We sell low-priced flying toys and need a foldable mini camera quadcopter for beginners, who carry it in a bag and fly it indoors or in dry, calm gardens.
The maker is a moulder of small plastic goods with its own circuit-board line.

1. Volume: 200,000 a year.
2. Folded, with rotors and battery on, it fits a case of 140 x 100 x 70 mm inside.
3. Ready to fly, it is no more than 300 mm wide and 260 mm long over the turning rotors, so that it suits a living room.
4. It weighs no more than 120 g with its battery.
5. It hovers for 9 minutes on one charge. It runs on a single 3.7 V lithium cell, the only kind our freight approval covers.
6. It sends live video to a phone by Wi-Fi. The user sets the camera by hand, from level to at least 75 degrees down, and it stays there. There is no other payload.
7. Our 2.4 GHz handset controls it at 80 m in open air.
8. The battery comes out without tools and charges through a micro-USB lead.
9. If a rotor is blocked, all rotors stop within half a second.
10. It survives a hard landing of 5 N upward on each foot, a hand that pushes the end of an open arm against its stop with 5 N, and a 10 N knock from below on the camera's mount.
11. Customers will break blades. They must be able to change one with a small screwdriver. Leave a fixing for clip-on rotor guards, which we sell separately.
12. No wire shows on the outside, folded or open.
13. Assembly is by hand, with screwdrivers and small presses. No mould may have more than one moving side core.

## Design

**What nine minutes leaves for each rotor**

A 650 mAh cell at 3.7 V holds 2.4 Wh, so 9 minutes allows 16 W. My first mass budget is 95 g, but the piece-by-piece estimate comes to 107 g, so I size the drives for 27 g a rotor.

Rotor diameter decides the power. A 103 mm rotor that lifts 0.26 N needs 0.94 W in theory, from 0.26^1.5 / √(2 x 1.2 x 0.0083). I expect 2.2 mN m at 7,200 rpm, which is 1.7 W, and about 14 W from the cell for the whole craft. Rotors of 60 mm would need 103/60 times as much, 24 W, and land after 6 minutes. Two rotors of 103 mm with axes 160 mm apart make 263 mm, within the width limit.

**Gears, and motors that lie down**

The motor is a 7 x 20 mm brushed coreless type: 63,000 rpm unloaded, 0.42 ohm, so 0.56 mN m per ampere. Driving the rotor directly, it would take 2.2/0.56 = 3.9 A and turn 6.4 W into heat, four times over. With 4 to 1 gearing and a fifth lost it needs about 0.69 mN m, 1.2 A and 0.6 W of heat.

An upright motor with its shaft and walls needs a pod about 27 mm deep. Lying along the arm it needs 12 mm. The folded craft rests on its rear pods, so upright motors would take it from 60 to about 75 mm high, over the limit. The motor therefore lies in the arm, and an 11-tooth acetal pinion turns a 44-tooth nylon crown wheel. The rotor shaft runs in two oiled bronze bushes with centres 7.7 mm apart.

At full throttle the rotor needs 3.3 mN m at 8,800 rpm. A 2 A limit gives 2 x 0.56 x 4, less a fifth for losses, or 3.6 mN m. Lift grows with speed squared, to 40 g a rotor and 160 g in all, 1.5 times the weight.

**Stacking four arms beside the body**

The front arms fold back 113 degrees and the rear arms fold forward 116 degrees beneath them. The front pivots sit 10 mm higher. With upright fold axes the rear blades, at 25.6 + 6.2 = 31.8 mm, would run into the front arms' undersides at 29.5 mm. Leaning all the axes 6 degrees forward lifts the folded front arms and drops the rear ones. The rear pair folds first.

Rigid rotors fail here. The folded front rotor axis lies 47 mm behind the middle and the nose 65 mm ahead, so a rigid blade laid lengthwise gives 65 + 47 + 51 = 163 mm. Each blade therefore swings on its own pivot, 6.5 mm from the axis. Spin throws it out, and it folds back along the arm.

**A hinge that hides the wires**

Each arm's knuckle turns between two tapered pins, one on each shell. A through screw would be simpler, but it would fill the only place where the leads are merely twisted by folding. The two 0.8 mm leads instead enter through a slit in the knuckle, rise along the fold axis and leave through the hollow upper pin. A plain wire cover would leave about 10 mm of each front neck and 20 mm of each rear one open below, with the leads in view. Each cover therefore follows its neck to the knuckle with a 0.7 mm tongue, whose nib closes the slit under the leads. As the necks bend, the covers are made left and right. Two bumps on the knuckle ride over a sprung finger of the canopy and hold the arm open or folded. The finger stays bent by 0.55 mm, so its creep and its strain at each fold have to be worked out; it may need to be longer or thinner. The walls of the shells stop the arm.

The rear hinge is the harder case, being only 10.5 mm high. A landing of 5 N at 67 mm, taken by pins whose middles are 7.8 mm apart, loads each with 43 N. At 2 mm from the root of the bored and slit 4.2 mm pin that gives about 12 MPa. The rear arm's neck is 5.4 mm high, with walls doubled to 2.2 mm: 5 N x 61 mm over a section modulus of about 26 mm³ is also 12 MPa. ABS yields near 40 MPa.

**Body and battery bay**

An ABS canopy and lower shell form the frame, with 1.1 mm walls and four screws from below. The 28 x 56 x 11.5 mm pack slides in from the tail on rails, under a separate roof that keeps wires out of its way. A tongue in its lid latches it, and chamfered lower edges bar it from going in upside down. Two phosphor-bronze springs meet its terminals. The charger sits in the pack, with a micro-USB opening in the lid, so no charging lead ever plugs into the craft.

**A camera that stays where it is put**

A tilt motor would cost mass and current, and the brief asks only for hand setting. The housing hangs on two 4 mm stubs, each with an O-ring of 1 mm cord squeezed into a 0.825 mm gap. The range is level to 85 degrees down.

The stubs stand on cheeks whose beams run back under the floor to the belly's screws. If one cheek takes the whole 10 N, 6.9 mm ahead of the floor's edge, the 2.3 x 3.7 mm beam sees 69/5.2 = 13 MPa.

**Current, radio and the blocked rotor**

The 28 x 54 mm flight board carries the radio, sensors and four motor switches. A shunt and an amplifier measure each motor's current. A motor that takes 2 A at under half duty for 0.3 s counts as blocked, and all four are switched off. Full throttle draws about 8 A; the pack's own board cuts off at 10 A. Both radios have 31 mm wire aerials, a quarter wave at 2.4 GHz. The video aerial would show through the belly's cooling slots if it crossed them, so it runs behind them, hidden by a rib 4.4 mm high. The video board hangs under the floor, where its camera socket is open once the belly is off.

**What moulding asks of the shapes**

At this volume every plastic structural piece is injection moulded. The hinge pins taper 7 degrees a side, so although they lean 6 degrees they still leave a mould that opens straight. Steps in the rims lean 3.5 degrees where the mould halves shut on each other. The canopy's flanks have no holes, which would show the leads, so it needs no side core. Blades are polypropylene, which bends in a strike. The visor is polycarbonate and is trapped between the shells. The rotor shaft is headed from steel wire and knurled where the wheel and hub are pressed on.

**Order of assembly and repair**

Each arm is completed first: cap, wheel, motor, leads, base and wire cover. The canopy lies on its back with the flight board screwed in, and the arms stand on their upper pins, which are 4 mm long. The lower shell lies beside it on long leads while the plugs go in. Then come the bay roof, lower shell, camera, video board, belly, rotors and pack.

Two screws open a hub to change a blade. A motor is harder: its leads run through the hinge, so the body must be opened.

**Check against the brief**

1. Volume: moulded parts and bought motors, bushes and screws suit it, but 200,000 a year isn't shown. Mould cavities, assembly time, a supply of 800,000 motors and the cost of a low-priced toy have yet to be worked out.
2. Folded size: met, about 124 x 90 x 60 mm over the blades, within 140 x 100 x 70 mm.
3. Open size: met, 263 x 228 mm of 300 x 260 mm.
4. Mass: 107 g estimated, over my 95 g budget but under the limit; to be weighed.
5. Hover: 14 W for 0.15 h is 2.1 of 2.4 Wh; to be tested, with little in reserve.
6. Camera tilt: met, 85 degrees against 75. The video link and the rings' grip are to be tested.
7. Range: to be tested.
8. Battery: met. At 0.25 A a charge takes about three hours, which is slow.
9. Blocked rotor: not shown. The motors are switched off after 0.3 s, but nothing brakes them, and the rotors have only 0.2 s left to run down. That time must be calculated and tested; if it is too long, the flight board needs a braking transistor for each motor.
10. Loads: arms, pins and camera beams stay below 15 MPa in bending by calculation. The arm stops and complete hinges are to be tested.
11. Blades: met. Each pod has a 4.2 x 2.7 mm guard socket; the guards' fit is to be tested.
12. Wires: missed. The camera's flat cable shows through the open underside of its housing when the camera is level, and at a slant through the belly's slots. From the side, leads can be glimpsed behind the hinges of the open front arms. From above none shows. Screens for the camera's cable and for the leads behind the front hinges must be worked out before release, and may cost some tilt or folding room. The model lacks both screens.
13. Assembly: partly missed. Screwdrivers and presses do most of it, but the pack's lid is welded by ultrasound, and the leads of the cell, the contacts and the lamp board are soldered, as are both aerials. The cell and the barometer's pad are glued. Would you allow glue, an ultrasonic welder for the lid, and the soldering to be done on the maker's circuit-board line? No mould needs more than one side core.

The weak spots are my own trade-offs. Lift of 1.5 times the weight suits calm air only. The motor plugs are rated at 2 A, exactly the current limit, and that with AWG 24 wire, thicker than the 0.8 mm leads. This stays open: before release they must give way to plugs rated higher on such leads, or the limit must drop, at a cost in lift. The rear pods have pegs instead of legs, 12 mm higher than the front feet, so the craft stands about 5.5 degrees nose-up.

design.py (build123d, millimetres) builds the pieces and their assembly, and ends with product, the parts list, where each made piece names the folder of its shop programs. Its other words: bodies: what moves as one, the first standing still; joins: how the copies of a body hold; joints: a tree, each at 0 in the pose drawn; after: joints that move first; holds_by: the pair that keeps a setting, or hand, or load; flexible: thin and springy; stops: copies that meet at the end of a range; couples: gears, screws, belts and cables; followers: pushed along until they touch; cables: drawn only; order: each copy with the way it comes from, and how far; show: about six seconds of the product at work; set: formed after fitting; comes_out: pulls right out; bends: pressed aside as the other moves; limbs: a latch, tab or flap that bends as part of its piece; yearly: how many are made in a year; spec: the ratings, loads, sizes and flows of such a product; turn: leaves its place by turning; drives: what moves each axis; tools: tool points with their payload; balances: it walks, flies, swims or balances. Part 1 of 3:

FILE: design.py
"""Folding camera quadcopter: the nose points to -y, +x is its left side."""
import math
from functools import cache

from build123d import *


# Mouldings
WALL = 1.1
DRAFT = 1
SHUT_OFF = 3.5  # lean of the steps and notches in a rim, where the mould's halves shut on each other
CORNER_R, ROOT_R = WALL / 2, 0.3  # inside corners between walls, and the roots of ribs and bosses

# Tapping screws: head diameter and height; pilot, clearance hole, counterbore and boss of the 1.4, then of the 1.7
SCREW_HEAD = {1.4: (2.7, 1.15), 1.7: (3.2, 1.4)}
PILOT, CLEAR, SINK, BOSS = 1.1, 1.6, 3, 3.2
SHELL_PILOT, SHELL_CLEAR, SHELL_SINK, SHELL_BOSS = 1.35, 2.1, 3.7, 4

# Axes of the left side; the right side is its mirror image
ROTOR = {"front": (80, -62, 40.3), "rear": (77, 63, 25.6)}  # rotor axis, at the arm's top face
SWEEP = {"front": -29, "rear": 30.5}  # direction of the open arm
PIVOT = {"front": (18, -23, 28.6), "rear": (21.5, 25, 18.5)}  # fold axis, at the knuckle's lower face
PIVOT_LEAN = 6  # the fold axes lean forward, so that the rear rotors dip under the front arms
FOLD = {"front": 113, "rear": -116}

# Arm hinges: a knuckle with a turret, between two tapered pins; its two bumps ride over a preloaded finger
KNUCKLE_D, KNUCKLE_H, HINGE_H = 8.8, {"front": 7.8, "rear": 6.2}, {"front": 16, "rear": 10.5}
PIN_D, PIN_L = (4, 4.2), (2, 4)  # lower and upper; the long one keeps the arm upright while the shells are open
PIN_TAPER, PIN_PLAY, END_PLAY, COLLAR_D, TURRET_D = 7, 0.2, 0.15, 5.8, 6.2
POCKET_GAP = {"front": 0.45, "rear": 0.9}  # from the knuckle down to the pocket's floor
BUMP_D, BUMP_R, BUMP_ASIDE = 1.6, 4.3, 17.5
FINGER_R, FINGER_T, FINGER_W, FINGER_TIP, FINGER_LAP = 4.05, {"front": 1.8, "rear": 1.6}, 12, 2.2, 1.8
FINGER_ROOT, FINGER_SWING, PIN_CORE = {"front": 46, "rear": 32.6}, {"front": 5.6, "rear": 6.5}, {"front": 48.4, "rear": 31.6}
FRAME_Y, FLOOR_RIB = (20, 24, 28, 32), (-27.2, 25)  # ribs across the lower shell at the rear hinges; y and top of the one at the front hinges
LEDGE_RIB_Y, LEDGE_RIB = (16.5, 20.5, 30), [(16.9, 10.9), (25, 15.1), (25, 15.7), (16.9, 15.7)]  # gussets under the rear hinges

# The motor leads lie on the fold axis, so that folding only twists them: a slit in the knuckle, its bore, the hollow upper pin
WIRE_WAY, WIRE_SLIT, WAIST_H, PIN_BORE = 1.1, (6, 3.6), 4.6, 1.8  # width of both slits; reach and height of the knuckle's; where its bores meet
WIRE_EXIT = {"front": 90, "rear": 120}  # direction of the pin's slit, across that of the arm's load

# Body: rows of y, half width, height of the middle band, of the ridge, x of the ridge, half width of the band
CROWN = [(-68, 20.6, 41.4, 43.4, 15, 3), (-56, 23, 45.8, 47.3, 15, 6.5), (-44, 24.2, 48, 49.5, 15.2, 8), (-32, 24.7, 48.9, 50.5, 15.4, 8.3),
         (-20, 24.5, 49, 50.7, 15.2, 8.3), (-8, 24, 48.9, 50.4, 14, 8.3), (4, 24, 48.6, 49.9, 13, 8.3), (16, 24, 48.2, 49.4, 12.6, 8.3),
         (28, 24, 47.4, 48.5, 12.4, 8.3), (40, 24, 46, 46.9, 12.2, 8.3)]
CHIN = [(-68, 20.6, 36.6, 34.4, 14.5, 3), (-56, 23, 32.4, 30.6, 13.5, 6), (-44, 24.2, 28, 27.3, 12.5, 7), (-32, 24.7, 26.6, 26.2, 12, 7)]
CROWN_FULL, CHIN_FULL = 0.72, 0.55
NOSE_Y, NOSE_R, NOSE_CORNER = -65.2, 75, 11
SEAM_FRONT, SEAM_REAR = 38.9, 25.2
WAIST_X, WAIST_Y = 17.4, -8.6
WING_NOTCH = [(-14, SEAM_FRONT), (-10.5, 42.4), (WAIST_Y, 42.9)]  # behind the cheek, over the folded front arm
POCKET_Y = -36.3  # front end of the front arms' pockets
POCKET_WALL = [(14.3, -16.5), (15.4, -16.5), (17, -7), (15.9, -7)]
SLOT_Y, LEDGE_T = (16.6, 34.5), 1.7  # the rear arms' slots, and their floors
TAIL_Y, TAIL_LEAN = 37.2, 13  # at the rear seam
FIN = [(16.5, 26.5), (18.3, 30.6), (18.3, 40)]
SHOULDER = [(13, 7.6), (22.4, 12.4), (28, 17.6), (27.2, 29), (22, 39), (13, 42)]
SHOULDER_TOP, SHOULDER_LEAN = ((17, 17, 31.8), (0.18, -0.3, 1)), 8  # a point of its sloping top and the normal
FLANK_RIB = (18.8, 7.6, 32.5)  # x, front y, top
NOTCH_Y, NOTCH_X, NOTCH_Z, NOTCH_L = (0.3, 8.8, 17.3), 13, 47.4, 5.6
LAMP_SLOT_Y, LAMP_SLOT = (6.5, 10.5, 14.5), 3
HINGE_POD = [(13.6, -33.5), (19.6, -33.5), (22, -30.5), (22, -17.2), (13.6, -17.2)]
HINGE_POD_Z = 19.3
BLOCK = [(15.5, 7.6), (22.3, 12.2), (22.25, 16.7), (15.5, 16.7)]  # under each shoulder, round the rear shell screw
CHIN_Y, FLOOR_Z, BELLY_Z, BELLY_END = -41.1, 20.5, 11.3, 3
BELLY_TAB = (-37.6, -34.6, 22.3)
KEEL_X, KEEL_Y, KEEL_Z = 15.7, -13.6, 12.6  # the battery bay inside the belly
SHELL_SCREWS = [(6.5, -29, SEAM_FRONT), (18.9, 13.4, SEAM_REAR)]  # where the bosses meet
SHELL_GRIP, SPIGOT_D, SPIGOT_L = 1.3, 3.4, 1.2  # the canopy's bosses pilot in the lower shell
SPIGOT_PLAY, SPIGOT_SLOT = 0.1, (0.15, 0.5)  # in the front pair's round seats; across and along the rear pair's slots
BELLY_SCREW, BRACKET_SCREW, BELLY_HOOK = (12.6, -36.8), (5.5, -36.8), (3, 7, 1.6)
LEAD_HOLE = (5.2, 9)  # round the video board's lead socket
AERIAL_SCREEN = (-20.2, -19.4, 16.8)  # the belly's rib between its slots and the video aerial: y and top

# Nose
VISOR = [(0, 2.7), (1.6, 2.4), (3.4, 1.9), (6, 2), (10, 3.1), (15.5, 4.3), (19.8, 2.9), (21, 0)]  # a quarter, from the seam
VISOR_T, VISOR_TAB = 1.5, (4, 7)
GATE_POST = 1.8  # behind the visor's middle, where the gate's scar touches nothing
LAMP_X, LAMP_Y, LED_D, LED_PITCH = 15.5, -58.1, 3, 2.54
LAMP_BOARD, LAMP_RIB_X, LAMP_PAD_X = (38, 6), 8, 1.3

# Power button and flight board
BUTTON_Y, BUTTON_D, BUTTON_TOP, BUTTON_TRAVEL = -12, 8.4, 49.1, 0.25
SWITCH_W, SWITCH_H, SWITCH_BODY, SWITCH_PLUNGER = 6, 4.3, 3.5, 3.5
BOARD_T = 0.8
FLIGHT_BOARD, FLIGHT_TONGUE, FLIGHT_Z = (14, -19.5, 28), (10.2, -26), 40.5  # half width and ends
BOARD_SCREWS = [(11.3, -16.8), (11.3, 25.3)]
PACK_RIB = (12.4, -3)  # holds the bay's roof down, through a notch in the board
# Sockets, JST PH and ZH and the supply's: pitch, length less the pitches, width, height, height with the plug, pin, hole
HEADER = {"PH": (2, 1.9, 4.5, 6, 8, 0.6, 0.75), "ZH": (1.5, 1.5, 3.5, 4.5, 5.6, 0.5, 0.73), "supply": (2.5, 1.3, 3.8, 6.5, 10, 1, 1.2)}
MOTOR_SOCKET = {"front": (10.6, -10), "rear": (10.6, 18.5)}
LAMP_SOCKET, VIDEO_SOCKET, SUPPLY_Y, SUPPLY_LEG = (10.6, 3.5), (-10.6, 4.6), -17.2, 1.3
AERIAL_PAD, BAROMETER, FOAM_PAD, FOAM_R = (-7, 26.2), (5.6, 10.5), (5, 4), 0.8

# The video board hangs face down under the floor, and the belly only covers it; places as seen on its face
VIDEO_BOARD, VIDEO_Z, VIDEO_SCREW = (15, -33.4, -14), 19, (12.2, -30.8)
VIDEO_INLET, VIDEO_AERIAL, FLEX_Y = (10, -20.5), (-13.3, -15.5), -28.8
FLEX_SOCKET, FLEX_TAIL = (15.1, -4.4, 1.2, 2), (12.6, 3.4, 0.9)  # Hirose FH12-24S: width, mouth, back, height; width, depth and height of its slot

# Battery pack and its contacts
PACK_X, PACK_Y, PACK_Z = 14, (-9.2, 47), (14.1, 25.6)
PACK_KEY, PACK_OVERTRAVEL = 1.2, 0.4  # chamfers that bar it from going in upside down; how far it goes in past its latch
PACK_NOSE, DOOR_FLARE = (1, 0.6), 0.8  # lead-ins: under and over the pack's nose, and round the door
ROOF_X, ROOF_Y, ROOF_Z, ROOF_T = 14.6, (-9.6, 32.5, 35.5), 25.85, WALL  # the bay's roof: front, end before the latch, end of its horns
ROOF_EAR_X, ROOF_TENONS = 16.1, [(13.5, PACK_RIB[1]), (12, 33.6)]
WELD_RIDGE, WELD_TRAP = (0.45, 0.3), 0.35  # the lid's energy director: width and height; the chamfer inside the tray's rim, which takes its melt
CELL, CELL_Y = (25, 46, 7), 22.3
CHARGE_BOARD, CHARGE_PLAY, CELL_PAD, CELL_HOLE = (25.4, 9.2), 0.2, (3.5, 2.95), 1.1
CHARGE_LAMP, CHARGE_LAMP_D, WINDOW_SILL = (6.6, -2.95), 2.2, 1.6
TERMINAL, TERMINAL_R, TERMINAL_Y = (4.4, 5.2, 0.8), 0.5, -1.2
LATCH_W, LATCH_ROOT, LATCH_HOOK, LATCH_END, LATCH_CATCH = 18, 26, 35.65, 40.2, 0.9
LATCH_SWING, LATCH_RIB = 5.7, (2.2, 1.4)  # the rib under its root: width and depth
CONTACT_X, CONTACT_Y, CONTACT_Z, CONTACT_SCREW_Y = 4.5, -12.2, 25, -15.4
CONTACT_T, CONTACT_W, CONTACT_R, CONTACT_PRESS = 0.25, 4, 0.5, 0.7
CONTACT_BENDS = (-90, 90, 69, 56)
CONTACT_TAB, CONTACT_LEG, CONTACT_RUN, CONTACT_TIP, CONTACT_TAG = 6.5, 9, 0.6, 1.5, 1
CONTACT_START = CONTACT_Y - CONTACT_SCREW_Y - CONTACT_R - CONTACT_T / 2 - CONTACT_TAB  # from the screw
CONTACT_TAG_Y = CONTACT_START + 1.55

# Arms, from the rotor axis and the top face
ARM_W = {"front": 11, "rear": 9.1}
ARM_H, POD_D = 10.8, 18.1
ARM_TOP = {"front": [(-57, 0), (-58.5, -2.5), (-63, -4.3)], "rear": [(-48, 0), (-50, -1.3)]}
ARM_BOTTOM = {"front": [(-57, -ARM_H)], "rear": [(-43, -ARM_H), (-46.5, -6.7)]}
ARM_BEND = {"front": (-57.5, -62), "rear": (-59, -62)}  # where the front and the rear flank turn to the knuckle
VENT_X, VENT_Y, VENT_D = (-12, -16.7, -21.4), {"front": 2.4, "rear": 1.8}, 1.8
EAR_X, EAR_OUT, EAR_D, EAR_Z, EAR_BOSS_Z, EAR_SINK = -10.3, 1.45, 4.4, -8.3, -2.6, 0.5
SKIRT_R, SKIRT_Z, SKIRT_ANGLE = (8.7, 10.2), -6.5, 62
GUARD_RIB, GUARD_SOCKET = (42, 2.4, -2.6), (4.2, -10.3, -7.6)  # angle, width, top; width, floor, roof
BASE_Z, BASE_END = -11.8, -31.6
BASE_SPIGOT = {"front": (108, 84, -6.7), "rear": (95, 50, -9.5)}  # arcs that pilot in the pod's bore: middle, span and top
COVER_END, COVER_SCREW = {"front": -56.5, "rear": -42.8}, {"front": -47, "rear": -37}
COVER_SEAT = -8.6
COVER_TONGUE, COVER_NIB = 0.7, (3.6, 7.2, 0.9)  # thickness along the neck; the nib's ends from the fold axis, and its width
CAP_D, BEAD_D, BEAD_H = 14, 16, 0.8
CAP_RIB_D, CAP_RIB_OUT = 0.9, 0.15  # crush ribs that centre the cap
LEG_TOP, LEG_FOOT = (3.4, 9.2, 11.8), (2.2, 4.6, 6.6)  # middle, depth, width
PEG_AT, PEG_D, PEG_H = (-5.2, 4.6), 2.2, 1.8

# Drives: the motor lies in the arm and turns a crown wheel in the pod
MOTOR_D, MOTOR_L, MOTOR_SHAFT, MOTOR_OUT = 7, 20, 1, 5
MOTOR_X, MOTOR_Z, SADDLE_X = -10, -5.6, (-14.35, -27.8)
MODULE, PINION_TEETH, CROWN_TEETH, PRESSURE_ANGLE, SHIFT, BACKLASH = 0.3, 11, 44, 20, 0.3, 0.06
PINION_W, PINION_X, MESH_GAP = 3.5, -8.5, 0.1
CROWN_R, CROWN_TIP = (6.3, 6.9, 7.5), (2.35, 2.35, 2.15)  # sections of a tooth, and their heights in modules
SHAFT_D, SHAFT_L, SHAFT_POINT, SHAFT_Z, SHAFT_HOLE = 1.47, 17.4, 0.15, -10.3, 2.3
HUB_SEAT = 1.3  # thinner than the shaft, so that its knurl passes the wheel and the upper bush
PRESS, CRUSH, KNURL_PRESS = 0.03, 0.09, 0.02  # in a round bore, across crush ribs, and under a knurl, which adds 0.1
BUSH_BORE, BUSH_D, BUSH_L, BUSH_Z = 1.5, 3, 2, (-9.7, -2)
WHEEL_FLOAT = (0.25, 0.05)  # under the wheel's hub and the shaft's foot, and over the hub; lift holds it against the upper bush, which sets the mesh

# Rotors
HUB_W, HUB_Z = 6.8, (2, 3.8, 5.3, 7.1, 9.1)  # foot of the boss, lower bar, upper bar
HUB_RIM, HUB_RECESS, HUB_RIB_X = 0.7, 0.3, 1.2
BLADE_AT, BLADE_Z, POST_D, BLADE_SWING = 6.5, 6.2, 3, 113
BLADE_PLAN = [(4.6, -2.2), (11, -8), (45, -3.4), (45, 3.9), (9, 6), (4.6, 2.2)]
BLADE_PITCH = [(3, 21), (14, 22), (25, 18), (36, 13), (47, 8)]
BLADE_T, BLADE_CAMBER, BLADE_ROOT = 0.8, 0.9, 1.6
POSE = {("front", 1): (-19, 25, -5), ("front", -1): (-8, 40, 97), ("rear", 1): (32, 67, -4), ("rear", -1): (-5, -46, 41)}  # hub and its two blades
STOW = {"front": (66, 110, -76), "rear": (80, 100, -88)}  # the same from the left arm, with the blades laid along it

# Camera, from its tilt axis
CAMERA_AT, CAMERA_TILT = (0, -48, 19.4), 85
CAMERA_W, CAMERA_H, CAMERA_FRONT, CAMERA_R = 17.4, 12.8, -8.2, 2
BARREL_D, BARREL_X, CHEEK_D, CHEEK_X, STUB_D = 10, 11.7, 9.5, (11.9, 15.3), 4
CHEEK_BOSS, CHEEK_BAND, BEAM_Z, PLATE_Z = (3.6, 0.5), 5, -2.6, -0.5  # the cheeks' beams run back under the plate to the belly's screws
BEZEL_T, BEZEL_WINDOW, BEZEL_NICK = 1.2, (12.2, 8.2), (0.6, 0.2)
BEZEL_HOOK = (0.95, 2, 0.7)  # thickness, width and catch
LENS_D, SENSOR = 5, (8, 3.2)
SENSOR_Y = CAMERA_FRONT + WALL + 0.07  # against the drafted front wall
CAMERA_SCREW, STOP_X = (6.1, -3.1), (3.3, 5.7)
RING_X, RING_CORD, RING_SEAT, STUB_END = 9.9, 1, 5.65, 8.4  # a greased O-ring on each stub keeps the tilt

SIDES = (1, -1)
KINDS = ("front", "rear")
CORNERS = [(kind, side) for kind in KINDS for side in SIDES]
CUT, KEEP = Mode.SUBTRACT, Mode.INTERSECT
UP = (Align.CENTER, Align.CENTER, Align.MIN)


def lean(height, draft=DRAFT):
    return height * math.tan(math.radians(draft))


def polar(r, angle):
    return r * math.cos(math.radians(angle)), r * math.sin(math.radians(angle))


def mirrored(points):
    """A left half outline with its right half."""
    return [*points, *[(-x, y) for x, y in reversed(points) if x]]


def both(*shapes, about=Plane.YZ):
    return [s for shape in shapes for s in (shape, shape.mirror(about))]


def plan(points, inset=0, r=0):
    with BuildSketch() as sketch:
        turn = sum(a[0] * b[1] - a[1] * b[0] for a, b in zip(points, [*points[1:], points[0]]))
        Polygon(*(points if turn > 0 else points[::-1]), align=None)
        if inset:
            offset(amount=-inset, kind=Kind.INTERSECTION)
        if r:
            fillet(sketch.vertices(), r)
    return sketch.face()


def oblong(x0, x1, y0, y1, inset=0, r=0):
    return plan([(x0 + inset, y0 + inset), (x1 - inset, y0 + inset), (x1 - inset, y1 - inset), (x0 + inset, y1 - inset)], r=r)


def tapered(face, z0, z1, draft=DRAFT):
    """The face at height z0, leaning in on its way to z1."""
    solid = Solid.extrude(Pos(0, 0, z0) * face, (0, 0, z1 - z0))
    walls = [f for f in solid.faces() if abs(f.normal_at().Z) < 0.5]
    return solid.draft(walls, Plane((0, 0, z0), z_dir=(0, 0, z1 - z0)), draft) if draft else solid


def rib(x0, x1, y0, y1, z0, z1, draft=0.6):
    return tapered(oblong(x0, x1, y0, y1), z0, z1, draft)


def peg(x, y, z0, z1, d, draft=0.6):
    """A round boss or core pin: diameter d at z0, narrowing toward z1."""
    at, h = Plane((x, y, z0), x_dir=(1, 0, 0), z_dir=(0, 0, z1 - z0)), abs(z1 - z0)
    return Solid.make_cone(d / 2, d / 2 - lean(h, draft), h, at) if draft else Solid.make_cylinder(d / 2, h, at)


def corners(body, *places):
    """The edges that pass nearest to these places, on the left side and on the right."""
    edges = ShapeList(e for e in body.edges() if e.length > 2)
    return list(dict.fromkeys(edges.sort_by_distance((side * x, y, z))[0] for x, y, z in places for side in SIDES))


def footed(solid, point, normal=(0, 0, 1)):
    """A rib or boss with its root rounded into a patch of the flat wall that it stands on."""
    wall = Plane(point, z_dir=normal).location
    upright = wall.inverse() * solid
    box, more = upright.bounding_box(), ROOT_R + 0.1
    joined = upright + rib(box.min.X - more, box.max.X + more, box.min.Y - more, box.max.Y + more, 0, -WALL / 3, 0)
    face = joined.faces().filter_by(Plane.XY).filter_by_position(Axis.Z, -0.01, 0.01)[0]
    return wall * joined.fillet(ROOT_R, [e for e in face.inner_wires()[0].edges() if e.length > 2])


def pilot(x, y, z0, z1, d=PILOT, draft=0):
    """A hole with a lead-in, entered at z0."""
    return [peg(x, y, z0, z1, d, draft), peg(x, y, z0, z0 + math.copysign(0.3, z1 - z0), d + 0.4, 40)]


def crush_seat(z0, z1, d):
    """A bore with a lead-in and three crush ribs, for a smooth part of diameter d."""
    bore, lead_in = pilot(0, 0, z0, z1, d - PRESS)
    return [bore & tapered(plan([polar(d - CRUSH, angle) for angle in (0, 120, 240)]), z0, z1, 0), lead_in]


def along_x(points, x0=-60, x1=60):
    """An outline in y and z, drawn along x."""
    return Solid.extrude(Plane.YZ.offset(x0) * plan(points), (x1 - x0, 0, 0))


def along_y(points, y0=-30, y1=30):
    """An outline in x and z, drawn along y."""
    return Solid.extrude(Plane.XZ.offset(-y0) * plan(points), (0, y1 - y0, 0))


def turned(points, angle=360):
    """An outline in radius and z, revolved evenly about +x."""
    return Rot(0, 0, -angle / 2) * Solid.revolve(Plane.XZ * plan(points), angle, Axis.Z)


def over(point, normal, shift=0):
    """All that lies beyond a plane."""
    return Plane(point, z_dir=normal).offset(shift) * Solid.make_box(300, 300, 100, Plane((-150, -150, 0)))


def hinge(kind):
    y, z = polar(1, 90 + PIVOT_LEAN)
    return Plane(PIVOT[kind], x_dir=(1, 0, 0), z_dir=(0, y, z))


def pocket_floor(kind, y):
    return PIVOT[kind][2] - POCKET_GAP[kind] + lean(y - PIVOT[kind][1], PIVOT_LEAN)


def arm_place(kind, side=1):
    x, y, z = ROTOR[kind]
    return Location((side * x, y, z), (0, 0, SWEEP[kind] if side > 0 else 180 - SWEEP[kind]))


def knuckle_top(kind):
    """The fold axis where the detent works."""
    return hinge(kind).from_local_coords((0, 0, KNUCKLE_H[kind] - 1.2))


def hinge_pin(kind, upper):
    """Boss, collar and tapered pin of a shell, and the hole that cores them out; the upper one is slit for the leads."""
    h, way = (HINGE_H[kind] + END_PLAY, -1) if upper else (-END_PLAY, 1)
    at, long = hinge(kind).from_local_coords((0, 0, h)), PIN_L[upper]
    foot = 52 if upper else at.Z - POCKET_GAP[kind] - (3.5 if kind == "front" else 0.4)
    with BuildPart() as pin:
        add(peg(at.X, at.Y, foot, at.Z + way, COLLAR_D + 2 * lean(abs(foot - at.Z), 0.6)))
        add(over(at, hinge(kind).z_dir * way), mode=CUT)
        add(hinge(kind).location * peg(0, 0, h, h + way * long, PIN_D[upper], PIN_TAPER))
        if not upper:
            chamfer(pin.faces().sort_by(Axis.Z)[-1].edges(), 0.4)
    if not upper:
        return pin.part, peg(at.X, at.Y, at.Z - 3, at.Z + long - 1.2, 2.1)
    tip, half = at.Z - long - 0.5, WIRE_WAY / 2 + 0.05
    return pin.part, pin_bore(kind) * (peg(0, 0, tip, PIN_CORE[kind], PIN_BORE + 0.05) + rib(0, COLLAR_D / 2 + 0.6, -half, half, tip, PIN_CORE[kind]))


def pin_bore(kind):
    """The upper pin's upright hole, with +x along its slit."""
    at = hinge(kind).from_local_coords((0, 0, HINGE_H[kind] - 0.7 * PIN_L[1]))
    return Location((at.X, at.Y, 0), (0, 0, WIRE_EXIT[kind]))


# ---------------------------------------------------------------- canopy


def rib_line(row, inset, way, full, skirt):
    """A section of the body: the middle band, a ramp to each ridge, and the round cheek."""
    y, half, band_z, ridge_z, ridge_x, band_x = row
    half, band_z, ridge_z = half - inset, band_z - way * inset, ridge_z - way * inset
    ramp, foot = (ridge_x - band_x) * 0.4, (half + lean(skirt), SEAM_FRONT - way * skirt)
    curves = [[(band_x, band_z), (band_x + ramp, band_z), (ridge_x - ramp, ridge_z), (ridge_x, ridge_z)],
              [(ridge_x, ridge_z), (ridge_x + full * (half - ridge_x), ridge_z), (half - 0.2, SEAM_FRONT + full * (ridge_z - SEAM_FRONT)), (half, SEAM_FRONT - way * 0.3)]]
    curves += [[curves[-1][-1], foot]]
    curves = [[(-band_x, band_z), (band_x, band_z)], *curves, [foot, (-foot[0], foot[1])], *[[(-x, z) for x, z in c[::-1]] for c in curves[::-1]]]
    return Wire([Edge.make_bezier(*[(x, y, z) for x, z in c]) for c in curves])


def nose_plan(inset, rest):
    with BuildSketch() as sketch:
        x = rest[0][0] - inset
        y = NOSE_Y + NOSE_R - math.sqrt((NOSE_R - inset) ** 2 - x * x)
        with BuildLine():
            ThreePointArc((-x, y), (0, NOSE_Y + inset), (x, y))
            Polyline(*mirrored([(x, y), *[(a - inset, b - inset * 0.4) for a, b in rest]]))
        make_face()
        fillet(sketch.vertices().group_by(Axis.Y)[0], NOSE_CORNER - inset)
    return sketch.face()


@cache
def canopy_skin(inset=0):
    """The canopy as one solid; with an inset, the room in it."""
    foot, x = 15 - inset, WAIST_X - inset
    with BuildPart() as keep:
        add(tapered(nose_plan(inset, [(25.8, -17), (WAIST_X - 2, WAIST_Y + 1.8)]), SEAM_FRONT - 1, 56, 1.5))
        with BuildSketch(Plane.XZ.offset(14)):
            with BuildLine():
                flank = Polyline((0, foot), (x + lean(SEAM_REAR - foot), foot), (x - lean(20), SEAM_REAR + 20))
                corner = Bezier(flank @ 1, (x - lean(23), 48.6 - inset * 0.6), (14.2 - inset * 0.5, 50.4 - inset))
                Polyline(corner @ 1, (9, 53.5 - inset), (0, 53.5 - inset))
                mirror(about=Plane.YZ)
            make_face()
        extrude(amount=-58)
        add(tapered(plan(mirrored(FIN), inset), 32.5 - inset, 56, 1.5))
    with BuildPart() as shoulder:
        add(tapered(plan(SHOULDER, inset - lean(SEAM_REAR - foot - 1, SHOULDER_LEAN)), foot + 1, 42, SHOULDER_LEAN))
        add(over(*SHOULDER_TOP, -inset), mode=CUT)
        if not inset:
            fillet(shoulder.faces().sort_by(Axis.Z)[-1].edges(), 1.2)
        elif inset == WALL:
            fillet([e for e in shoulder.edges() if e.center().Z > foot + 2], CORNER_R)
    with BuildPart() as skin:
        add(Solid.make_loft([rib_line(row, inset, 1, CROWN_FULL, 22) for row in CROWN]))
        add(keep.part, mode=KEEP)
        add(both(shoulder.part))
        add(over((0, TAIL_Y, SEAM_REAR), (0, 1, lean(1, TAIL_LEAN)), -inset), mode=CUT)
        if inset == WALL:
            fillet(corners(skin, (0, TAIL_Y, CROWN[-1][2]), (SHOULDER[4][0], TAIL_Y, SEAM_REAR)), CORNER_R)
    return skin.part


def waist_step(z):
    """y of the step between the front seam and the rear one."""
    return WAIST_Y + lean(WING_NOTCH[-1][1] - z, SHUT_OFF)


def tail_rim(y):
    """From the rear slots' floor at y along it past the tail."""
    floor, end = pocket_floor("rear", y), pocket_floor("rear", TAIL_Y + 2)
    return (y, floor), (TAIL_Y + 2, end), (60, end)


def under_canopy():
    """All that lies under the canopy's stepped rim."""
    foot, *tail = tail_rim(SLOT_Y[1])
    return along_x([(-90, SEAM_FRONT), *WING_NOTCH, (waist_step(SEAM_REAR), SEAM_REAR), (foot[0] - lean(SEAM_REAR - foot[1], SHUT_OFF), SEAM_REAR), foot, *tail, (60, -10), (-90, -10)])


def visor_outline(play=0):
    with BuildSketch(Plane.XZ) as sketch:
        quarter = [(x * (1 + play / VISOR[-1][0]), z and z + play) for x, z in VISOR]
        with BuildLine():
            for up in SIDES:
                Spline(*[(x, up * z) for x, z in quarter[:-2]], tangents=((1, 0), (1, 0)))
                Spline(*[(x, up * z) for x, z in quarter[-3:]], tangents=((1, 0), (0, -up)))
            mirror(about=Plane.YZ)
        make_face()
    return sketch.sketch.face()


@cache
def visor_window(play=0.1):
    return Solid.extrude(Pos(0, NOSE_Y - 8, SEAM_FRONT) * visor_outline(play), (0, 16.4, 0))


def door_outline(flare=0):
    x, z = PACK_X + flare, PACK_Z[0] - flare
    return mirrored([(x + 0.15 - PACK_KEY, z), (x + 0.3, z + PACK_KEY + 0.15), (x + 0.8, pocket_floor("rear", TAIL_Y + 1)), (x + 0.25, ROOF_Z)])


def pack_door():
    """Its sill, sides and lintel flare outward."""
    throat, x = TAIL_Y + 1.4 - DOOR_FLARE, PACK_X + 0.2
    mouth = Solid.make_loft([Plane.XZ.offset(-throat - far) * plan(door_outline(min(far, DOOR_FLARE + 0.3))).outer_wire() for far in (0, DOOR_FLARE + 0.3, 10)], ruled=True)
    lintel = along_x([(TAIL_Y - 0.85, ROOF_Z - 0.1), (TAIL_Y + 1, ROOF_Z - 0.1), (TAIL_Y + 0.3, ROOF_Z + DOOR_FLARE)], -x, x)
    return along_y(door_outline(), 33, 45) + mouth + lintel


def roof_tenons(play=0):
    return both(*[rib(x - 0.5 - play, x + 0.5 + play, y - 0.5 - play, y + 0.5 + play, ROOF_Z + ROOF_T + 0.2, ROOF_Z + 0.1 - 2 * play, 0 if play else 5) for x, y in ROOF_TENONS])


def rear_slots():
    """The rear arms' necks, whose flanks stop the arms open."""
    return both(arm_place("rear") * tapered(arm_plan("rear", -0.03), -ARM_H, SEAM_REAR - ROTOR["rear"][2]))


def lamp_slots():
    return [tapered(plan([(-LAMP_SLOT / 2, y - 1.3), (LAMP_SLOT / 2, y - 1.3), (0, y + 1.7)], r=0.45), 49.2, 46.5, 0) for y in LAMP_SLOT_Y]


def side_notches():
    return both(*[tapered(oblong(NOTCH_X, 21, at - NOTCH_L / 2, at + NOTCH_L / 2), 51, NOTCH_Z, 9) for at in NOTCH_Y])


def finger(kind):
    """The detent's leaf narrows from the roof to a round nose. It is drawn free, as moulded, 0.55 into the bump that it holds, which bends it aside when the arm goes in."""
    k = knuckle_top(kind)
    tip, face, sections = k.Z - FINGER_LAP, k.X - FINGER_R, []
    for z, wide, lead_in in ((tip, FINGER_TIP, 0.55), (tip + 0.6, FINGER_TIP, 0), (k.Z + 0.4, FINGER_TIP, 0), (FINGER_ROOT[kind], FINGER_W, 0), (52, FINGER_W, 0)):
        grown = lean(z - tip, 0.6)
        sections.append(Pos(0, k.Y, z) * oblong(face - FINGER_T[kind], face - lead_in, -wide / 2, wide / 2, -grown, 0.55 - lead_in / 2).outer_wire())
    return Solid.make_loft(sections, ruled=True)


def spigots():
    return both(*[peg(x, y, z + 0.1, z - SPIGOT_L, SPIGOT_D) for x, y, z in SHELL_SCREWS])


def spigot_seats():
    """The front pair locates the canopy; the rear pair are slots, which only keep it from turning."""
    (x, y, z), (rear_x, rear_y, rear_z), (across, along) = *SHELL_SCREWS, SPIGOT_SLOT
    with BuildSketch() as slot:
        with Locations((rear_x, rear_y)):
            SlotOverall(SPIGOT_D + along, SPIGOT_D + across, rotation=90)
    return both(peg(x, y, z + 0.1, z - SPIGOT_L, SPIGOT_D + SPIGOT_PLAY), tapered(slot.face(), rear_z + 0.1, rear_z - SPIGOT_L, 0.6))


def canopy_roots():
    """A place on each inside corner that is rounded after the ribs and bosses are in."""
    (front, rear), roof, shoulder = (knuckle_top(kind) for kind in KINDS), CROWN[3][2] - WALL, SHOULDER_TOP[0][2]
    (nose_x, nose_y, _), (tail_x, tail_y, _) = SHELL_SCREWS
    bosses = [(nose_x - SHELL_BOSS / 2, nose_y, roof), (tail_x, tail_y + SHELL_BOSS / 2, shoulder - 2), *[(x - BOSS / 2, y, roof - 0.5) for x, y in BOARD_SCREWS]]
    pins = [(front.X, front.Y - COLLAR_D / 2, roof + 1), (rear.X, rear.Y - COLLAR_D / 2, shoulder)]
    tie_rib = [(x, y, roof) for x in (0, front.X - FINGER_R - 2) for y in (front.Y, front.Y - 1.2)]
    stop_rib = (rear.X - 0.6, TAIL_Y - 2, shoulder - 2)
    cheek = [(WAIST_X - 0.5, WAIST_Y - 1.3, roof - 2), (WAIST_X - 0.8, WAIST_Y, roof), (WAIST_X + 4, WING_NOTCH[0][0] - 1, roof - 2)]
    flank = [(FLANK_RIB[0], FLANK_RIB[1] + 3, SEAM_REAR + 2), (WAIST_X, SHOULDER_TOP[0][1], shoulder), *[(FIN[1][0], FIN[1][1] + along, shoulder + 4) for along in (-1, 2)]]
    return [*bosses, *pins, *tie_rib, stop_rib, *cheek, *flank]


@cache
def make_canopy():
    x, y, z = FLANK_RIB
    with BuildPart() as inside:  # bosses, ribs and fingers
        for kind in KINDS:
            add(both(hinge_pin(kind, True)[0], finger(kind)))
        front, rear = (knuckle_top(kind) for kind in KINDS)
        add(rib(-front.X, front.X, front.Y - 1.2, front.Y, 52, FINGER_ROOT["front"]))  # ties the front hinges together
        add(both(rib(rear.X - 0.6, rear.X + 0.6, rear.Y + KNUCKLE_D / 2, 42, 38, SEAM_REAR + 0.2)))  # backs the rear arms' stops
        add(both(peg(*SHELL_SCREWS[0], 50, SHELL_BOSS, -DRAFT)))
        add(both(peg(*SHELL_SCREWS[1][:2], SEAM_REAR, 32, SHELL_BOSS, -DRAFT)))
        add(both(*[peg(*at, FLIGHT_Z + BOARD_T, 50, BOSS, -DRAFT) for at in BOARD_SCREWS]))
        add(both(*[rib(NOTCH_X - 0.7, 19, at - NOTCH_L / 2 - 0.7, at + NOTCH_L / 2 + 0.7, 50.5, NOTCH_Z - 1, 4) for at in NOTCH_Y]))
        pack_rib = rib(PACK_RIB[0] - 0.25, WAIST_X - 0.8, PACK_RIB[1] - 0.8, PACK_RIB[1] + 0.8, 50.5, ROOF_Z + ROOF_T)
        add(both(footed(pack_rib, (WAIST_X - WALL, 0, SEAM_REAR), (-1, 0, -lean(1)))))
        horn_x, horn_y = ROOF_TENONS[1]
        add(both(rib(horn_x - 0.7, horn_x + 0.7, horn_y - 0.9, TAIL_Y, 42, ROOF_Z + ROOF_T)))
        add(rib(-LATCH_W / 2 - 0.3, LATCH_W / 2 + 0.3, LATCH_HOOK + 0.05, TAIL_Y, ROOF_Z + 2, ROOF_Z))  # the latch's square catch
        add(both(rib(LAMP_RIB_X - 0.55, LAMP_RIB_X + 0.55, LAMP_Y - 1.5, LAMP_Y + 2.5, 48, SEAM_FRONT + LAMP_BOARD[1] / 2 + 0.1)))
        add(both(rib(20.6, 25, -47, -45.8, 50, SEAM_FRONT), rib(20.8, 22.7, -46.9, -45.9, SEAM_FRONT + 0.5, SEAM_FRONT - 1.4)))  # locates the lower shell
        add(both(tapered(plan(POCKET_WALL), pocket_floor("front", WAIST_Y) + 0.3, 52, -0.7)))
        add(canopy_skin(WALL / 2) + rib(-23, 23, -50, WAIST_Y - 0.5, SEAM_FRONT + 0.1, SEAM_REAR, 0), mode=KEEP)
    with BuildPart() as canopy:
        add(canopy_skin())
        add(both(tapered(oblong(WAIST_X - 1, x, y, y + 6), SEAM_REAR - 1, z, 2)))
        add(canopy_skin(WALL), mode=CUT)
        add([under_canopy(), pack_door(), *rear_slots()], mode=CUT)
        add([inside.part, *spigots(), *roof_tenons()])
        fillet(corners(canopy, *canopy_roots()), ROOT_R)
        add(side_notches(), mode=CUT)
        add([visor_window(), *lamp_slots(), peg(0, BUTTON_Y, 52, 46, BUTTON_D + 0.5)], mode=CUT)
        add(both(*[hinge_pin(kind, True)[1] for kind in KINDS]), mode=CUT)
        add(both(*[hole for at, deep in zip(BOARD_SCREWS, (8, 6.6)) for hole in pilot(*at, FLIGHT_Z + BOARD_T, FLIGHT_Z + deep, PILOT + 0.05, 0.8)]), mode=CUT)
        add(both(*[hole for (bx, by, bz), deep in zip(SHELL_SCREWS, (8.8, 4.4)) for hole in pilot(bx, by, bz - SPIGOT_L, bz + deep, SHELL_PILOT + 0.05, 0.8)]), mode=CUT)
    return canopy.part


def make_power_button():
    """It lies flush, so that the canopy stops the finger; its flange has 0.2 of play under the roof."""
    roof, top = -WALL - 0.3, FLIGHT_Z + BOARD_T + SWITCH_H - BUTTON_TOP
    r = BUTTON_D / 2
    with BuildPart() as button:
        add(turned([(0, 0), (r - 0.3, 0), (r, -0.3), (r, roof), (r + 1.1, roof), (r + 1.1, roof - 1), (r - 1, roof - 1), (r - 1.1, -WALL), (1.1, -WALL), (1, top), (0, top)]))
    return button.part


# ---------------------------------------------------------------- lower shell and belly


@cache
def lower_skin(inset=0):
    """The lower shell as one solid; with an inset, the room in it."""
    top, x = 32 + inset, WAIST_X + lean(32 - SEAM_REAR)
    with BuildPart() as chin:
        add(Solid.make_loft([rib_line(row, inset, -1, CHIN_FULL, 2 + inset) for row in CHIN]))
        add(tapered(nose_plan(inset, [(25.8, POCKET_Y + 1.4 + 2 * inset)]), SEAM_FRONT + 1 + inset, 20, 1.5), mode=KEEP)
    with BuildPart() as skin:
        add(tapered(oblong(-x, x, CHIN_Y - 0.2, TAIL_Y + 1.6, inset, 2 - inset), top, BELLY_Z + inset))
        add(along_x([(-50, FLOOR_Z + inset), (BELLY_END + inset - 0.15, FLOOR_Z + inset), (BELLY_END + inset + 0.02, 10), (-50, 10)]), mode=CUT)
        keel = tapered(oblong(-KEEL_X, KEEL_X, KEEL_Y, BELLY_END + 3, inset), FLOOR_Z + 2, KEEL_Z + inset)
        if inset == WALL:
            fillet([e for e in skin.edges() if e.bounding_box().size.Z < 0.01 and e.center().Z < top - 1 and abs(e.center().Y - BELLY_END - inset) > 1], CORNER_R)
            keel = keel.fillet(CORNER_R, [e for e in keel.edges() if e.center().Z < FLOOR_Z and e.center().Y < BELLY_END])
        add([keel, chin.part])
        if not inset:
            fillet(corners(skin, (0, KEEL_Y, FLOOR_Z), (0, CHIN_Y, CHIN[2][2])), CORNER_R)
    return skin.part


def lower_rim():
    ends = (POCKET_Y + lean(SEAM_FRONT - pocket_floor("front", POCKET_Y), SHUT_OFF), waist_step(pocket_floor("front", WAIST_Y)) - 0.1)
    foot, *tail = tail_rim(SLOT_Y[0])
    return [(-90, SEAM_FRONT), (POCKET_Y, SEAM_FRONT), *[(y, pocket_floor("front", y)) for y in ends], (waist_step(SEAM_REAR) - 0.1, SEAM_REAR),
            (foot[0] - lean(SEAM_REAR - foot[1], SHUT_OFF), SEAM_REAR), foot, *tail]


def over_pod_bevel(inset=0):
    return over((HINGE_POD[2][0], 0, 27.6), (1, -0.1, 0.45), -inset)


@cache
def hinge_pod(inset=0):
    """The bulge that carries a front arm's lower pin; it is open below. Outside the shell it is drafted like the shell's flank."""
    with BuildPart() as pod:
        add(tapered(plan(HINGE_POD, inset), HINGE_POD_Z - 2 * inset, 33, 1.5))
        if not inset:
            add(tapered(plan([(max(x, WAIST_X - 0.7), y) for x, y in HINGE_POD]), HINGE_POD_Z, 33, -0.6))
        add(over(PIVOT["front"], hinge("front").z_dir, -POCKET_GAP["front"] - inset + 0.02 * (not inset)), mode=CUT)
        add(over_pod_bevel(inset), mode=CUT)
        if inset == WALL:
            fillet([e for e in pod.edges() if e.center().Z > HINGE_POD_Z - WALL], CORNER_R)
    return pod.part


def belly_seat():
    return rib(-WAIST_X - 0.05, WAIST_X + 0.05, -50, KEEL_Y - 0.3, 10, FLOOR_Z, 0)


def belly_tab(play=0):
    y0, y1, z = BELLY_TAB
    return along_x([(y0 - play, FLOOR_Z - 1), (y1 + play, FLOOR_Z - 1), (y1 + play - 0.1, z + play), (y0 + 2 - play, z + play)], WAIST_X - WALL - 0.15 - play, WAIST_X - 0.1 + 4 * play)


def hook_windows():
    """The belly's hooks reach through the keel and lie on the floor behind it."""
    x0, x1, reach = BELLY_HOOK
    return both(rib(x0 - 0.2, x1 + 0.2, BELLY_END - 5, BELLY_END + reach + 0.5, PACK_Z[0], BELLY_Z + WALL, 0))


def shell_sinks():
    return both(*[peg(x, y, foot - 1, z - SPIGOT_L - SHELL_GRIP, SHELL_SINK + 0.15) for (x, y, z), foot in zip(SHELL_SCREWS, (FLOOR_Z, BELLY_Z))])


@cache
def make_lower_shell():
    floor, deck = FLOOR_Z + 0.3, (0, 0, FLOOR_Z + WALL)
    with BuildPart() as block:
        add(tapered(plan(BLOCK), SEAM_REAR + 1, BELLY_Z + 0.2, 0.6))
        add(over((WAIST_X, 0, BELLY_Z), (0.9, 0, -1)), mode=CUT)
    with BuildPart() as ledge:
        add(tapered(plan(SHOULDER, -0.2), 21, 14))
        add(over(PIVOT["rear"], -hinge("rear").z_dir, POCKET_GAP["rear"] + LEDGE_T), mode=CUT)
        add(rib(0, 40, SLOT_Y[0] - 1, TAIL_Y + 1.4, 20.5, 10), mode=KEEP)
        for y in LEDGE_RIB_Y:
            add(Pos(0, 0, lean(y - LEDGE_RIB_Y[0], PIVOT_LEAN)) * along_y(LEDGE_RIB, y - 1, y + 1) & rib(10, 30, y - 0.8, y + 0.8, 20, 12))
        add(rib(BLOCK[2][0] - 0.3, 40, 0, SLOT_Y[0], 22, 10, 0), mode=CUT)
    with BuildPart() as pod:
        add(hinge_pod())
        add(belly_seat(), mode=CUT)
    with BuildPart() as inside:  # bosses, ribs and rails
        add(both(*[footed(peg(*at, floor, FLOOR_Z + 5, BOSS + 0.2), deck) for at in (BELLY_SCREW, BRACKET_SCREW)], footed(tapered(plan(HINGE_POD), HINGE_POD_Z, FLOOR_Z + 3, 1.5), deck)))
        add(both(peg(*VIDEO_SCREW, floor, VIDEO_Z + 5, BOSS + 0.2)))
        add(both(rib(ROOF_X - 0.1, ROOF_EAR_X - 0.2, FRAME_Y[-1] - 0.6, FRAME_Y[-1] + 0.6, BELLY_Z, ROOF_Z)))  # carries the roof's rear ear
        add(both(footed(peg(CONTACT_X, CONTACT_SCREW_Y, floor, CONTACT_Z, BOSS + 0.4), deck)))
        add(both(rib(LAMP_RIB_X - 0.55, LAMP_RIB_X + 0.55, LAMP_Y - 2.2, LAMP_Y + 3, 29, SEAM_FRONT - 0.5)))
        add(both(rib(8.4, 9.6, KEEL_Y, TAIL_Y + 1, BELLY_Z, PACK_Z[0]), rib(10.5, 11.6, KEEL_Y, PACK_Y[0] - PACK_OVERTRAVEL + 0.05, KEEL_Z, FLOOR_Z + 1)))
        add(footed(rib(-WAIST_X + 3, WAIST_X - 3, FLOOR_RIB[0] - 0.55, FLOOR_RIB[0] + 0.55, floor, FLOOR_RIB[1]), deck))
        for y in FRAME_Y:
            top = pocket_floor("rear", y) - 0.2
            add(rib(-WAIST_X, WAIST_X, y - 0.55, y + 0.55, BELLY_Z, top) - along_y(mirrored([(PACK_X - 0.9, PACK_Z[0] - 0.2), (PACK_X + 0.4, PACK_Z[0] + 1.1), (PACK_X + 0.5, 21)]), y - 1, y + 1))
        add(both(rib(BELLY_SCREW[0] + 1.2, WAIST_X - 0.6, BELLY_TAB[0] - 1, BELLY_TAB[1] + 1.3, floor, BELLY_TAB[2] + 1.1)))
        add(lower_skin(WALL / 2), mode=KEEP)
        x, y, z = SHELL_SCREWS[0]
        add(both(footed(peg(x, y, floor, z, SHELL_SINK + 2.4), deck)))
    with BuildPart() as shell:
        add([lower_skin(), *both(block.part, ledge.part)])
        add(lower_skin(WALL), mode=CUT)
        add(along_x([*lower_rim(), (60, 60), (-90, 60)]), mode=CUT)
        add([visor_window(), pack_door()], mode=CUT)
        add([inside.part, *both(pod.part, rib(ROOF_X + 0.1, WAIST_X - 0.8, PACK_RIB[1] - 1.1, 2, floor, SEAM_REAR - 0.3), rib(WAIST_X - 2.2, WAIST_X - 1.2, -1.4, 1.9, SEAM_REAR - 1, SEAM_REAR + 1.3))])
        ledge_z = pocket_floor("rear", PIVOT["rear"][1]) - LEDGE_T
        fillet(corners(shell, (WAIST_X, BLOCK[0][1] + 1, FLOOR_Z), (WAIST_X, HINGE_POD[-1][1], SEAM_REAR), (BLOCK[2][0] - 3, SLOT_Y[0], pocket_floor("rear", SLOT_Y[0])), (WAIST_X, PIVOT["rear"][1], ledge_z),
                       *[(WAIST_X, y, ledge_z - 2) for y in (LEDGE_RIB_Y[1] + 1, LEDGE_RIB_Y[2] - 1, LEDGE_RIB_Y[2] + 1)]), CORNER_R)
        add(both(rib(ROOF_X + 0.2, ROOF_EAR_X, PACK_RIB[1] - 1, -1, SEAM_REAR - 1, ROOF_Z)))  # carries the roof's front ear
        x, y = VIDEO_SCREW
        add(both(peg(x, y, floor, VIDEO_Z, BOSS + 0.2), rib(x - 0.55, x + 0.55, VIDEO_BOARD[2] - 1.2, KEEL_Y + 0.5, floor, VIDEO_Z)))  # the video board's seats
        add(both(*[hinge_pin(kind, False)[0] for kind in KINDS]))
        add(both(hinge_pod(WALL), belly_tab(0.1)), mode=CUT)
        add(both(*[hinge_pin(kind, False)[1] for kind in KINDS]), mode=CUT)
        add(rib(-12, 12, LAMP_Y - 0.1, LAMP_Y + BOARD_T + 0.1, SEAM_FRONT, SEAM_FRONT - LAMP_BOARD[1] / 2, 0), mode=CUT)
        add([*shell_sinks(), *spigot_seats()], mode=CUT)
        add(both(*[peg(x, y, z - 3, z + 1, SHELL_CLEAR, 0) for x, y, z in SHELL_SCREWS]), mode=CUT)
        add(both(*[hole for at in (BELLY_SCREW, BRACKET_SCREW) for hole in pilot(*at, FLOOR_Z, FLOOR_Z + 5.5)]), mode=CUT)
        add(both(*pilot(CONTACT_X, CONTACT_SCREW_Y, CONTACT_Z, FLOOR_Z - 0.5)), mode=CUT)
        add([*hook_windows(), *both(*pilot(*VIDEO_SCREW, VIDEO_Z, VIDEO_Z + 4))], mode=CUT)
        (x, y), (wide, long) = VIDEO_INLET, LEAD_HOLE
        add(Pos(-x, y) * tapered(oblong(-wide / 2, wide / 2, -long / 2, long / 2, r=1), FLOOR_Z - 1, FLOOR_Z + WALL + 0.1), mode=CUT)
    return shell.part


def belly_skin(inset=0):
    x = WAIST_X - 0.1
    with BuildPart() as skin:
        add(tapered(oblong(-x, x, CHIN_Y, BELLY_END + 6, inset, 2 - inset), FLOOR_Z + inset, BELLY_Z + inset, 1.5))
        fillet(skin.faces().sort_by(Axis.Z)[0].edges(), CORNER_R if inset else 0.8)
        if not inset:
            split(bisect_by=Plane.XZ.offset(0.2 - BELLY_END), keep=Keep.TOP)
    return skin.part


def belly_notches():
    z = CAMERA_AT[2]
    return [rib(-CHEEK_X[1] - 0.3, CHEEK_X[1] + 0.3, CHIN_Y - 1, CHIN_Y + 3, FLOOR_Z + 1, z - 0.05, SHUT_OFF), rib(-STOP_X[1] - 0.5, STOP_X[1] + 0.5, CHIN_Y - 0.8, CHIN_Y + 3, z, z - 2.4, SHUT_OFF),
            *both(rib(CHEEK_X[0] + 0.05, CHEEK_X[1] - 0.15, CHIN_Y - 0.8, CHIN_Y + 3, z, z + BEAM_Z - 0.1, SHUT_OFF))]


def make_belly():
    floor, (x, y), end, tip, z = BELLY_Z + 0.4, BELLY_SCREW, BELLY_END - 0.2, BELLY_END + BELLY_HOOK[2], BELLY_Z + WALL + 0.05
    hook = [(end - 1.6, floor), (end, floor), (end, z), (tip - 0.4, z), (tip, z + 0.3), (tip, z + WALL), (end - 1.5, z + WALL)]
    seat = CAMERA_AT[2] + BEAM_Z
    with BuildPart() as belly:
        add(belly_skin())
        add([belly_skin(WALL), *belly_notches()], mode=CUT)
        add(both(belly_tab()))
        add(both(footed(peg(x, y, floor, seat, SINK + 2.2), (0, 0, BELLY_Z + WALL)) & belly_skin(WALL / 2), along_x(hook, *BELLY_HOOK[:2])))
        add(both(rib(x, WAIST_X - 0.7, y - 1.5, y + 1.5, floor, seat - 1), rib(x - 1.5, x + 1.5, CHIN_Y + 0.6, y, floor, seat - 1)))
        add(rib(0.8 - WAIST_X, WAIST_X - 0.8, AERIAL_SCREEN[0], AERIAL_SCREEN[1], floor, AERIAL_SCREEN[2]))
        add([*belly_sinks(), *both(peg(x, y, BELLY_Z, FLOOR_Z, CLEAR, 0))], mode=CUT)
        add(belly_vents(), mode=CUT)
    return belly.part


def belly_sinks():
    return both(peg(*BELLY_SCREW, BELLY_Z - 1, CAMERA_AT[2] + BEAM_Z - WALL, SINK + 0.2))


def belly_vents():
    """They cool the video board."""
    return [tapered(oblong(x - 0.7, x + 0.7, -31, -21, r=0.6), BELLY_Z - 0.5, BELLY_Z + WALL + 0.5, 0) for x in (-11.5, -5.2, 0, 5.2, 11.5)]


# ---------------------------------------------------------------- nose lamps


def behind_visor(depth):
    """All that lies so far behind the visor's face."""
    return Pos(0, depth - NOSE_Y, 0) * tapered(nose_plan(0.1, [(25.8, -40)]), -14, 14, 0)


def lamp_axis(side):
    return Plane((side * LAMP_X, 0, 0), x_dir=(1, 0, 0), z_dir=(0, 1, 0)).location


def reflectors():
    return [lamp_axis(side) * peg(0, 0, 1, 3.5, 7.6, 43) for side in SIDES]

def make_visor():
    """Built about the middle of the nose, at the seam."""
    back = LAMP_Y - 1 - NOSE_Y
    with BuildPart() as visor:
        add(Pos(0, -NOSE_Y, -SEAM_FRONT) * visor_window(0))
        add(behind_visor(VISOR_T), mode=CUT)
        add([lamp_axis(side) * peg(0, 0, 0, back, LED_D + 2.5) for side in SIDES])
        add(behind_visor(0), mode=KEEP)
        add([*reflectors(), *[lamp_axis(side) * peg(0, 0, 0, back, LED_D + 0.1, 0) for side in SIDES]], mode=CUT)
        add(both(rib(*VISOR_TAB, VISOR_T + 0.15, VISOR_T + 1.3, -2.5, 2.9, 0)))  # tabs behind the shells' lips
        add(Plane.XZ.location * peg(0, 0, -VISOR_T / 2, -back, GATE_POST, DRAFT))
    return visor.part


def make_led():
    with BuildPart() as led:
        Cylinder(1.9, 1, align=UP)
        Cylinder(LED_D / 2, 3.66, align=UP)
        with Locations((0, 0, 3.66)):
            Sphere(LED_D / 2)
        with GridLocations(LED_PITCH, 0, 2, 1):
            Box(0.5, 0.5, 4, align=(Align.CENTER, Align.CENTER, Align.MAX))
    return led.part


def make_lamp_board():
    with BuildPart() as board:
        with BuildSketch():
            RectangleRounded(*LAMP_BOARD, 1)
            with GridLocations(2 * LAMP_X, 0, 2, 1), GridLocations(LED_PITCH, 0, 2, 1):
                Circle(0.45, mode=CUT)
        extrude(amount=BOARD_T)
    return board.part


# ---------------------------------------------------------------- boards


def flight_outline():
    (x, y0, y1), (notch, y) = FLIGHT_BOARD, PACK_RIB
    return mirrored([FLIGHT_TONGUE, (FLIGHT_TONGUE[0], y0), (x, y0), (x, y - 1.1), (notch - 0.4, y - 1.1), (notch - 0.4, y + 1.1), (x, y + 1.1), (x, y1)])


def video_outline():
    x, y0, y1 = VIDEO_BOARD
    return mirrored([(x, y0), (x, y1)])


def socket_places():
    """x, y, series and ways of the upright sockets under the flight board: four motors, lamps, video."""
    return [*[(side * MOTOR_SOCKET[kind][0], MOTOR_SOCKET[kind][1], "PH", 2) for kind, side in CORNERS], (*LAMP_SOCKET, "ZH", 2), (*VIDEO_SOCKET, "ZH", 4)]


def socket_pins(series, ways):
    return [(k - (ways - 1) / 2) * HEADER[series][0] for k in range(ways)]


def make_flight_board():
    with BuildPart() as board:
        with BuildSketch():
            add(plan(flight_outline(), r=0.8))
            with Locations(*[(side * x, y) for x, y in BOARD_SCREWS for side in SIDES]):
                Circle(CLEAR / 2, mode=CUT)
            for x, y, series, ways in socket_places():
                with Locations(*[(x, y + pin) for pin in socket_pins(series, ways)]):
                    Circle(HEADER[series][-1] / 2, mode=CUT)
            with Locations(*[(pin, SUPPLY_Y) for pin in socket_pins("supply", 2)]):
                Circle(HEADER["supply"][-1] / 2, mode=CUT)
        extrude(amount=BOARD_T)
    return board.part


def make_video_board():
    with BuildPart() as board:
        with BuildSketch():
            add(plan(video_outline(), r=0.8))
            with Locations(*[(side * VIDEO_SCREW[0], VIDEO_SCREW[1]) for side in SIDES]):
                Circle(CLEAR / 2, mode=CUT)
            with Locations(*[(VIDEO_INLET[0], VIDEO_INLET[1] + pin) for pin in socket_pins("ZH", 4)]):
                Circle(HEADER["ZH"][-1] / 2, mode=CUT)
        extrude(amount=BOARD_T)
    return board.part


def make_charge_board():
    with BuildPart() as board:
        with BuildSketch():
            RectangleRounded(*CHARGE_BOARD, 0.8)
            with Locations(*[(side * CELL_PAD[0], CELL_PAD[1]) for side in SIDES]):
                Circle(CELL_HOLE / 2, mode=CUT)
        extrude(amount=BOARD_T)
    return board.part


def make_barometer_pad():
    with BuildPart() as pad:
        with BuildSketch():
            RectangleRounded(FOAM_PAD[0], FOAM_PAD[0], FOAM_R)
        extrude(amount=FOAM_PAD[1])
    return pad.part


def make_socket(series, ways):
    """A header that hangs under its board."""
    pitch, ends, wide, high, _, pin, _ = HEADER[series]
    x, y = wide / 2, (pitch * ways + ends) / 2
    with BuildPart() as socket:
        add(rib(-x, x, -y, y, 0, -high, 0))
        add([rib(0.5 - x, x - 0.5, 0.5 - y, y - 0.5, -1.5, -high, 0), rib(0, wide, -0.6, 0.6, -2.5, -high, 0)], mode=CUT)  # with the key's slot
        add([peg(0, at, BOARD_T + 1, 1 - high, pin, 0) for at in socket_pins(series, ways)])
    return socket.part


def make_supply_socket():
    """It lies on its side, with its legs bent up through the board."""
    _, _, wide, _, _, pin, _ = HEADER["supply"]
    with BuildPart() as socket:
        add(make_socket("supply", 2))
        add([Location((0, at, SUPPLY_LEG), (0, -90, 0)) * peg(0, 0, 0, wide / 2 + BOARD_T + 0.8, pin - 0.1, 0) for at in socket_pins("supply", 2)])
    return socket.part


def make_plug(series, ways):
    pitch, ends, wide, high, mated, pin, _ = HEADER[series]
    x, y = wide / 2, (pitch * ways + ends) / 2
    with BuildPart() as plug:
        add([rib(0.49 - x, x - 0.49, 0.49 - y, y - 0.49, -1.5, -mated, 0), rib(0, x, -0.5, 0.5, -2.7, -mated, 0)])
        add(rib(0.2 - x, x, -y, y, 0.8 - mated, -mated, 0))
        add([peg(0, at, 0, 0.5 - high, pin, 0) for at in socket_pins(series, ways)], mode=CUT)
    return plug.part


def make_camera_socket():
    """Flip-lock socket for the flat cable; its mouth looks to -y."""
    (wide, mouth, back, high), (tail, deep, z) = FLEX_SOCKET, FLEX_TAIL
    with BuildPart() as socket:
        add(rib(-wide / 2, wide / 2, mouth, back, 0, high, 0))
        add(rib(-tail / 2, tail / 2, mouth, mouth + deep, z - 0.2, z + 0.2, 0), mode=CUT)
    return socket.part


def make_switch_body():
    with BuildPart() as body:
        Box(SWITCH_W, SWITCH_W, SWITCH_BODY, align=UP)
        with GridLocations(SWITCH_W + 1.2, 4.5, 2, 2):
            Box(1.8, 0.7, 0.3, align=UP)
        add(peg(0, 0, SWITCH_BODY, SWITCH_BODY - 0.8 - BUTTON_TRAVEL, SWITCH_PLUNGER + 0.1, 0), mode=CUT)
    return body.part


def make_switch_plunger():
    with BuildPart() as plunger:
        add(peg(0, 0, SWITCH_BODY - 0.8, SWITCH_H, SWITCH_PLUNGER, 0))
        chamfer(plunger.faces().sort_by(Axis.Z)[-1].edges(), 0.15)
    return plunger.part


# ---------------------------------------------------------------- battery


def roof_lead_ins():
    horn = ROOF_Y[2]
    return both(along_x([(horn - 0.8, ROOF_Z), (horn + 0.8, ROOF_Z), (horn + 0.8, ROOF_Z + 0.6)], LATCH_W / 2 - 0.5, ROOF_EAR_X))


def make_bay_roof():
    """It guides the pack from the door to the contacts, and keeps all leads above it. The canopy's tenons locate it, and the lower shell holds its four ears against them."""
    (front, end, horn), top, latch = ROOF_Y, ROOF_Z + ROOF_T, LATCH_W / 2 + 0.5
    ears = [point for y in (PACK_RIB[1], FRAME_Y[-1]) for point in ((ROOF_X, y - 1.3), (ROOF_EAR_X, y - 1.3), (ROOF_EAR_X, y + 1.3), (ROOF_X, y + 1.3))]
    with BuildPart() as roof:
        add(tapered(plan(mirrored([(ROOF_X, front), *ears, (ROOF_X, horn), (latch, horn), (latch, end)]), r=0.5), ROOF_Z, top))
        add(roof_lead_ins(), mode=CUT)
        add(both(rib(ROOF_X - 0.2 - WALL, ROOF_X - 0.2, PACK_RIB[1] + 1.5, FRAME_Y[-1], top - 0.2, top + 1.5)))
        add(roof_tenons(0.1), mode=CUT)
    return roof.part


def tray_skin(inset=0):
    x, z, y = PACK_X - 0.1 - PACK_KEY - 0.41 * inset, PACK_Z[0] + inset, PACK_Y[0] + inset
    with BuildPart() as skin:
        add(tapered(oblong(-PACK_X, PACK_X, *PACK_Y, inset, 1.5 - inset), PACK_Z[1] - WALL + inset, z, 0.6))
        if not inset:
            fillet(skin.faces().sort_by(Axis.Z)[0].edges(), 0.7)
            add(over((0, y + 0.1 + PACK_NOSE[0], z), (0, -1, -1)), mode=CUT)
        add(along_y(mirrored([(x - 1, z - 1), (x + 15, z + 15)]), PACK_Y[0] - 1, PACK_Y[1] + 1), mode=KEEP)
    return skin.part
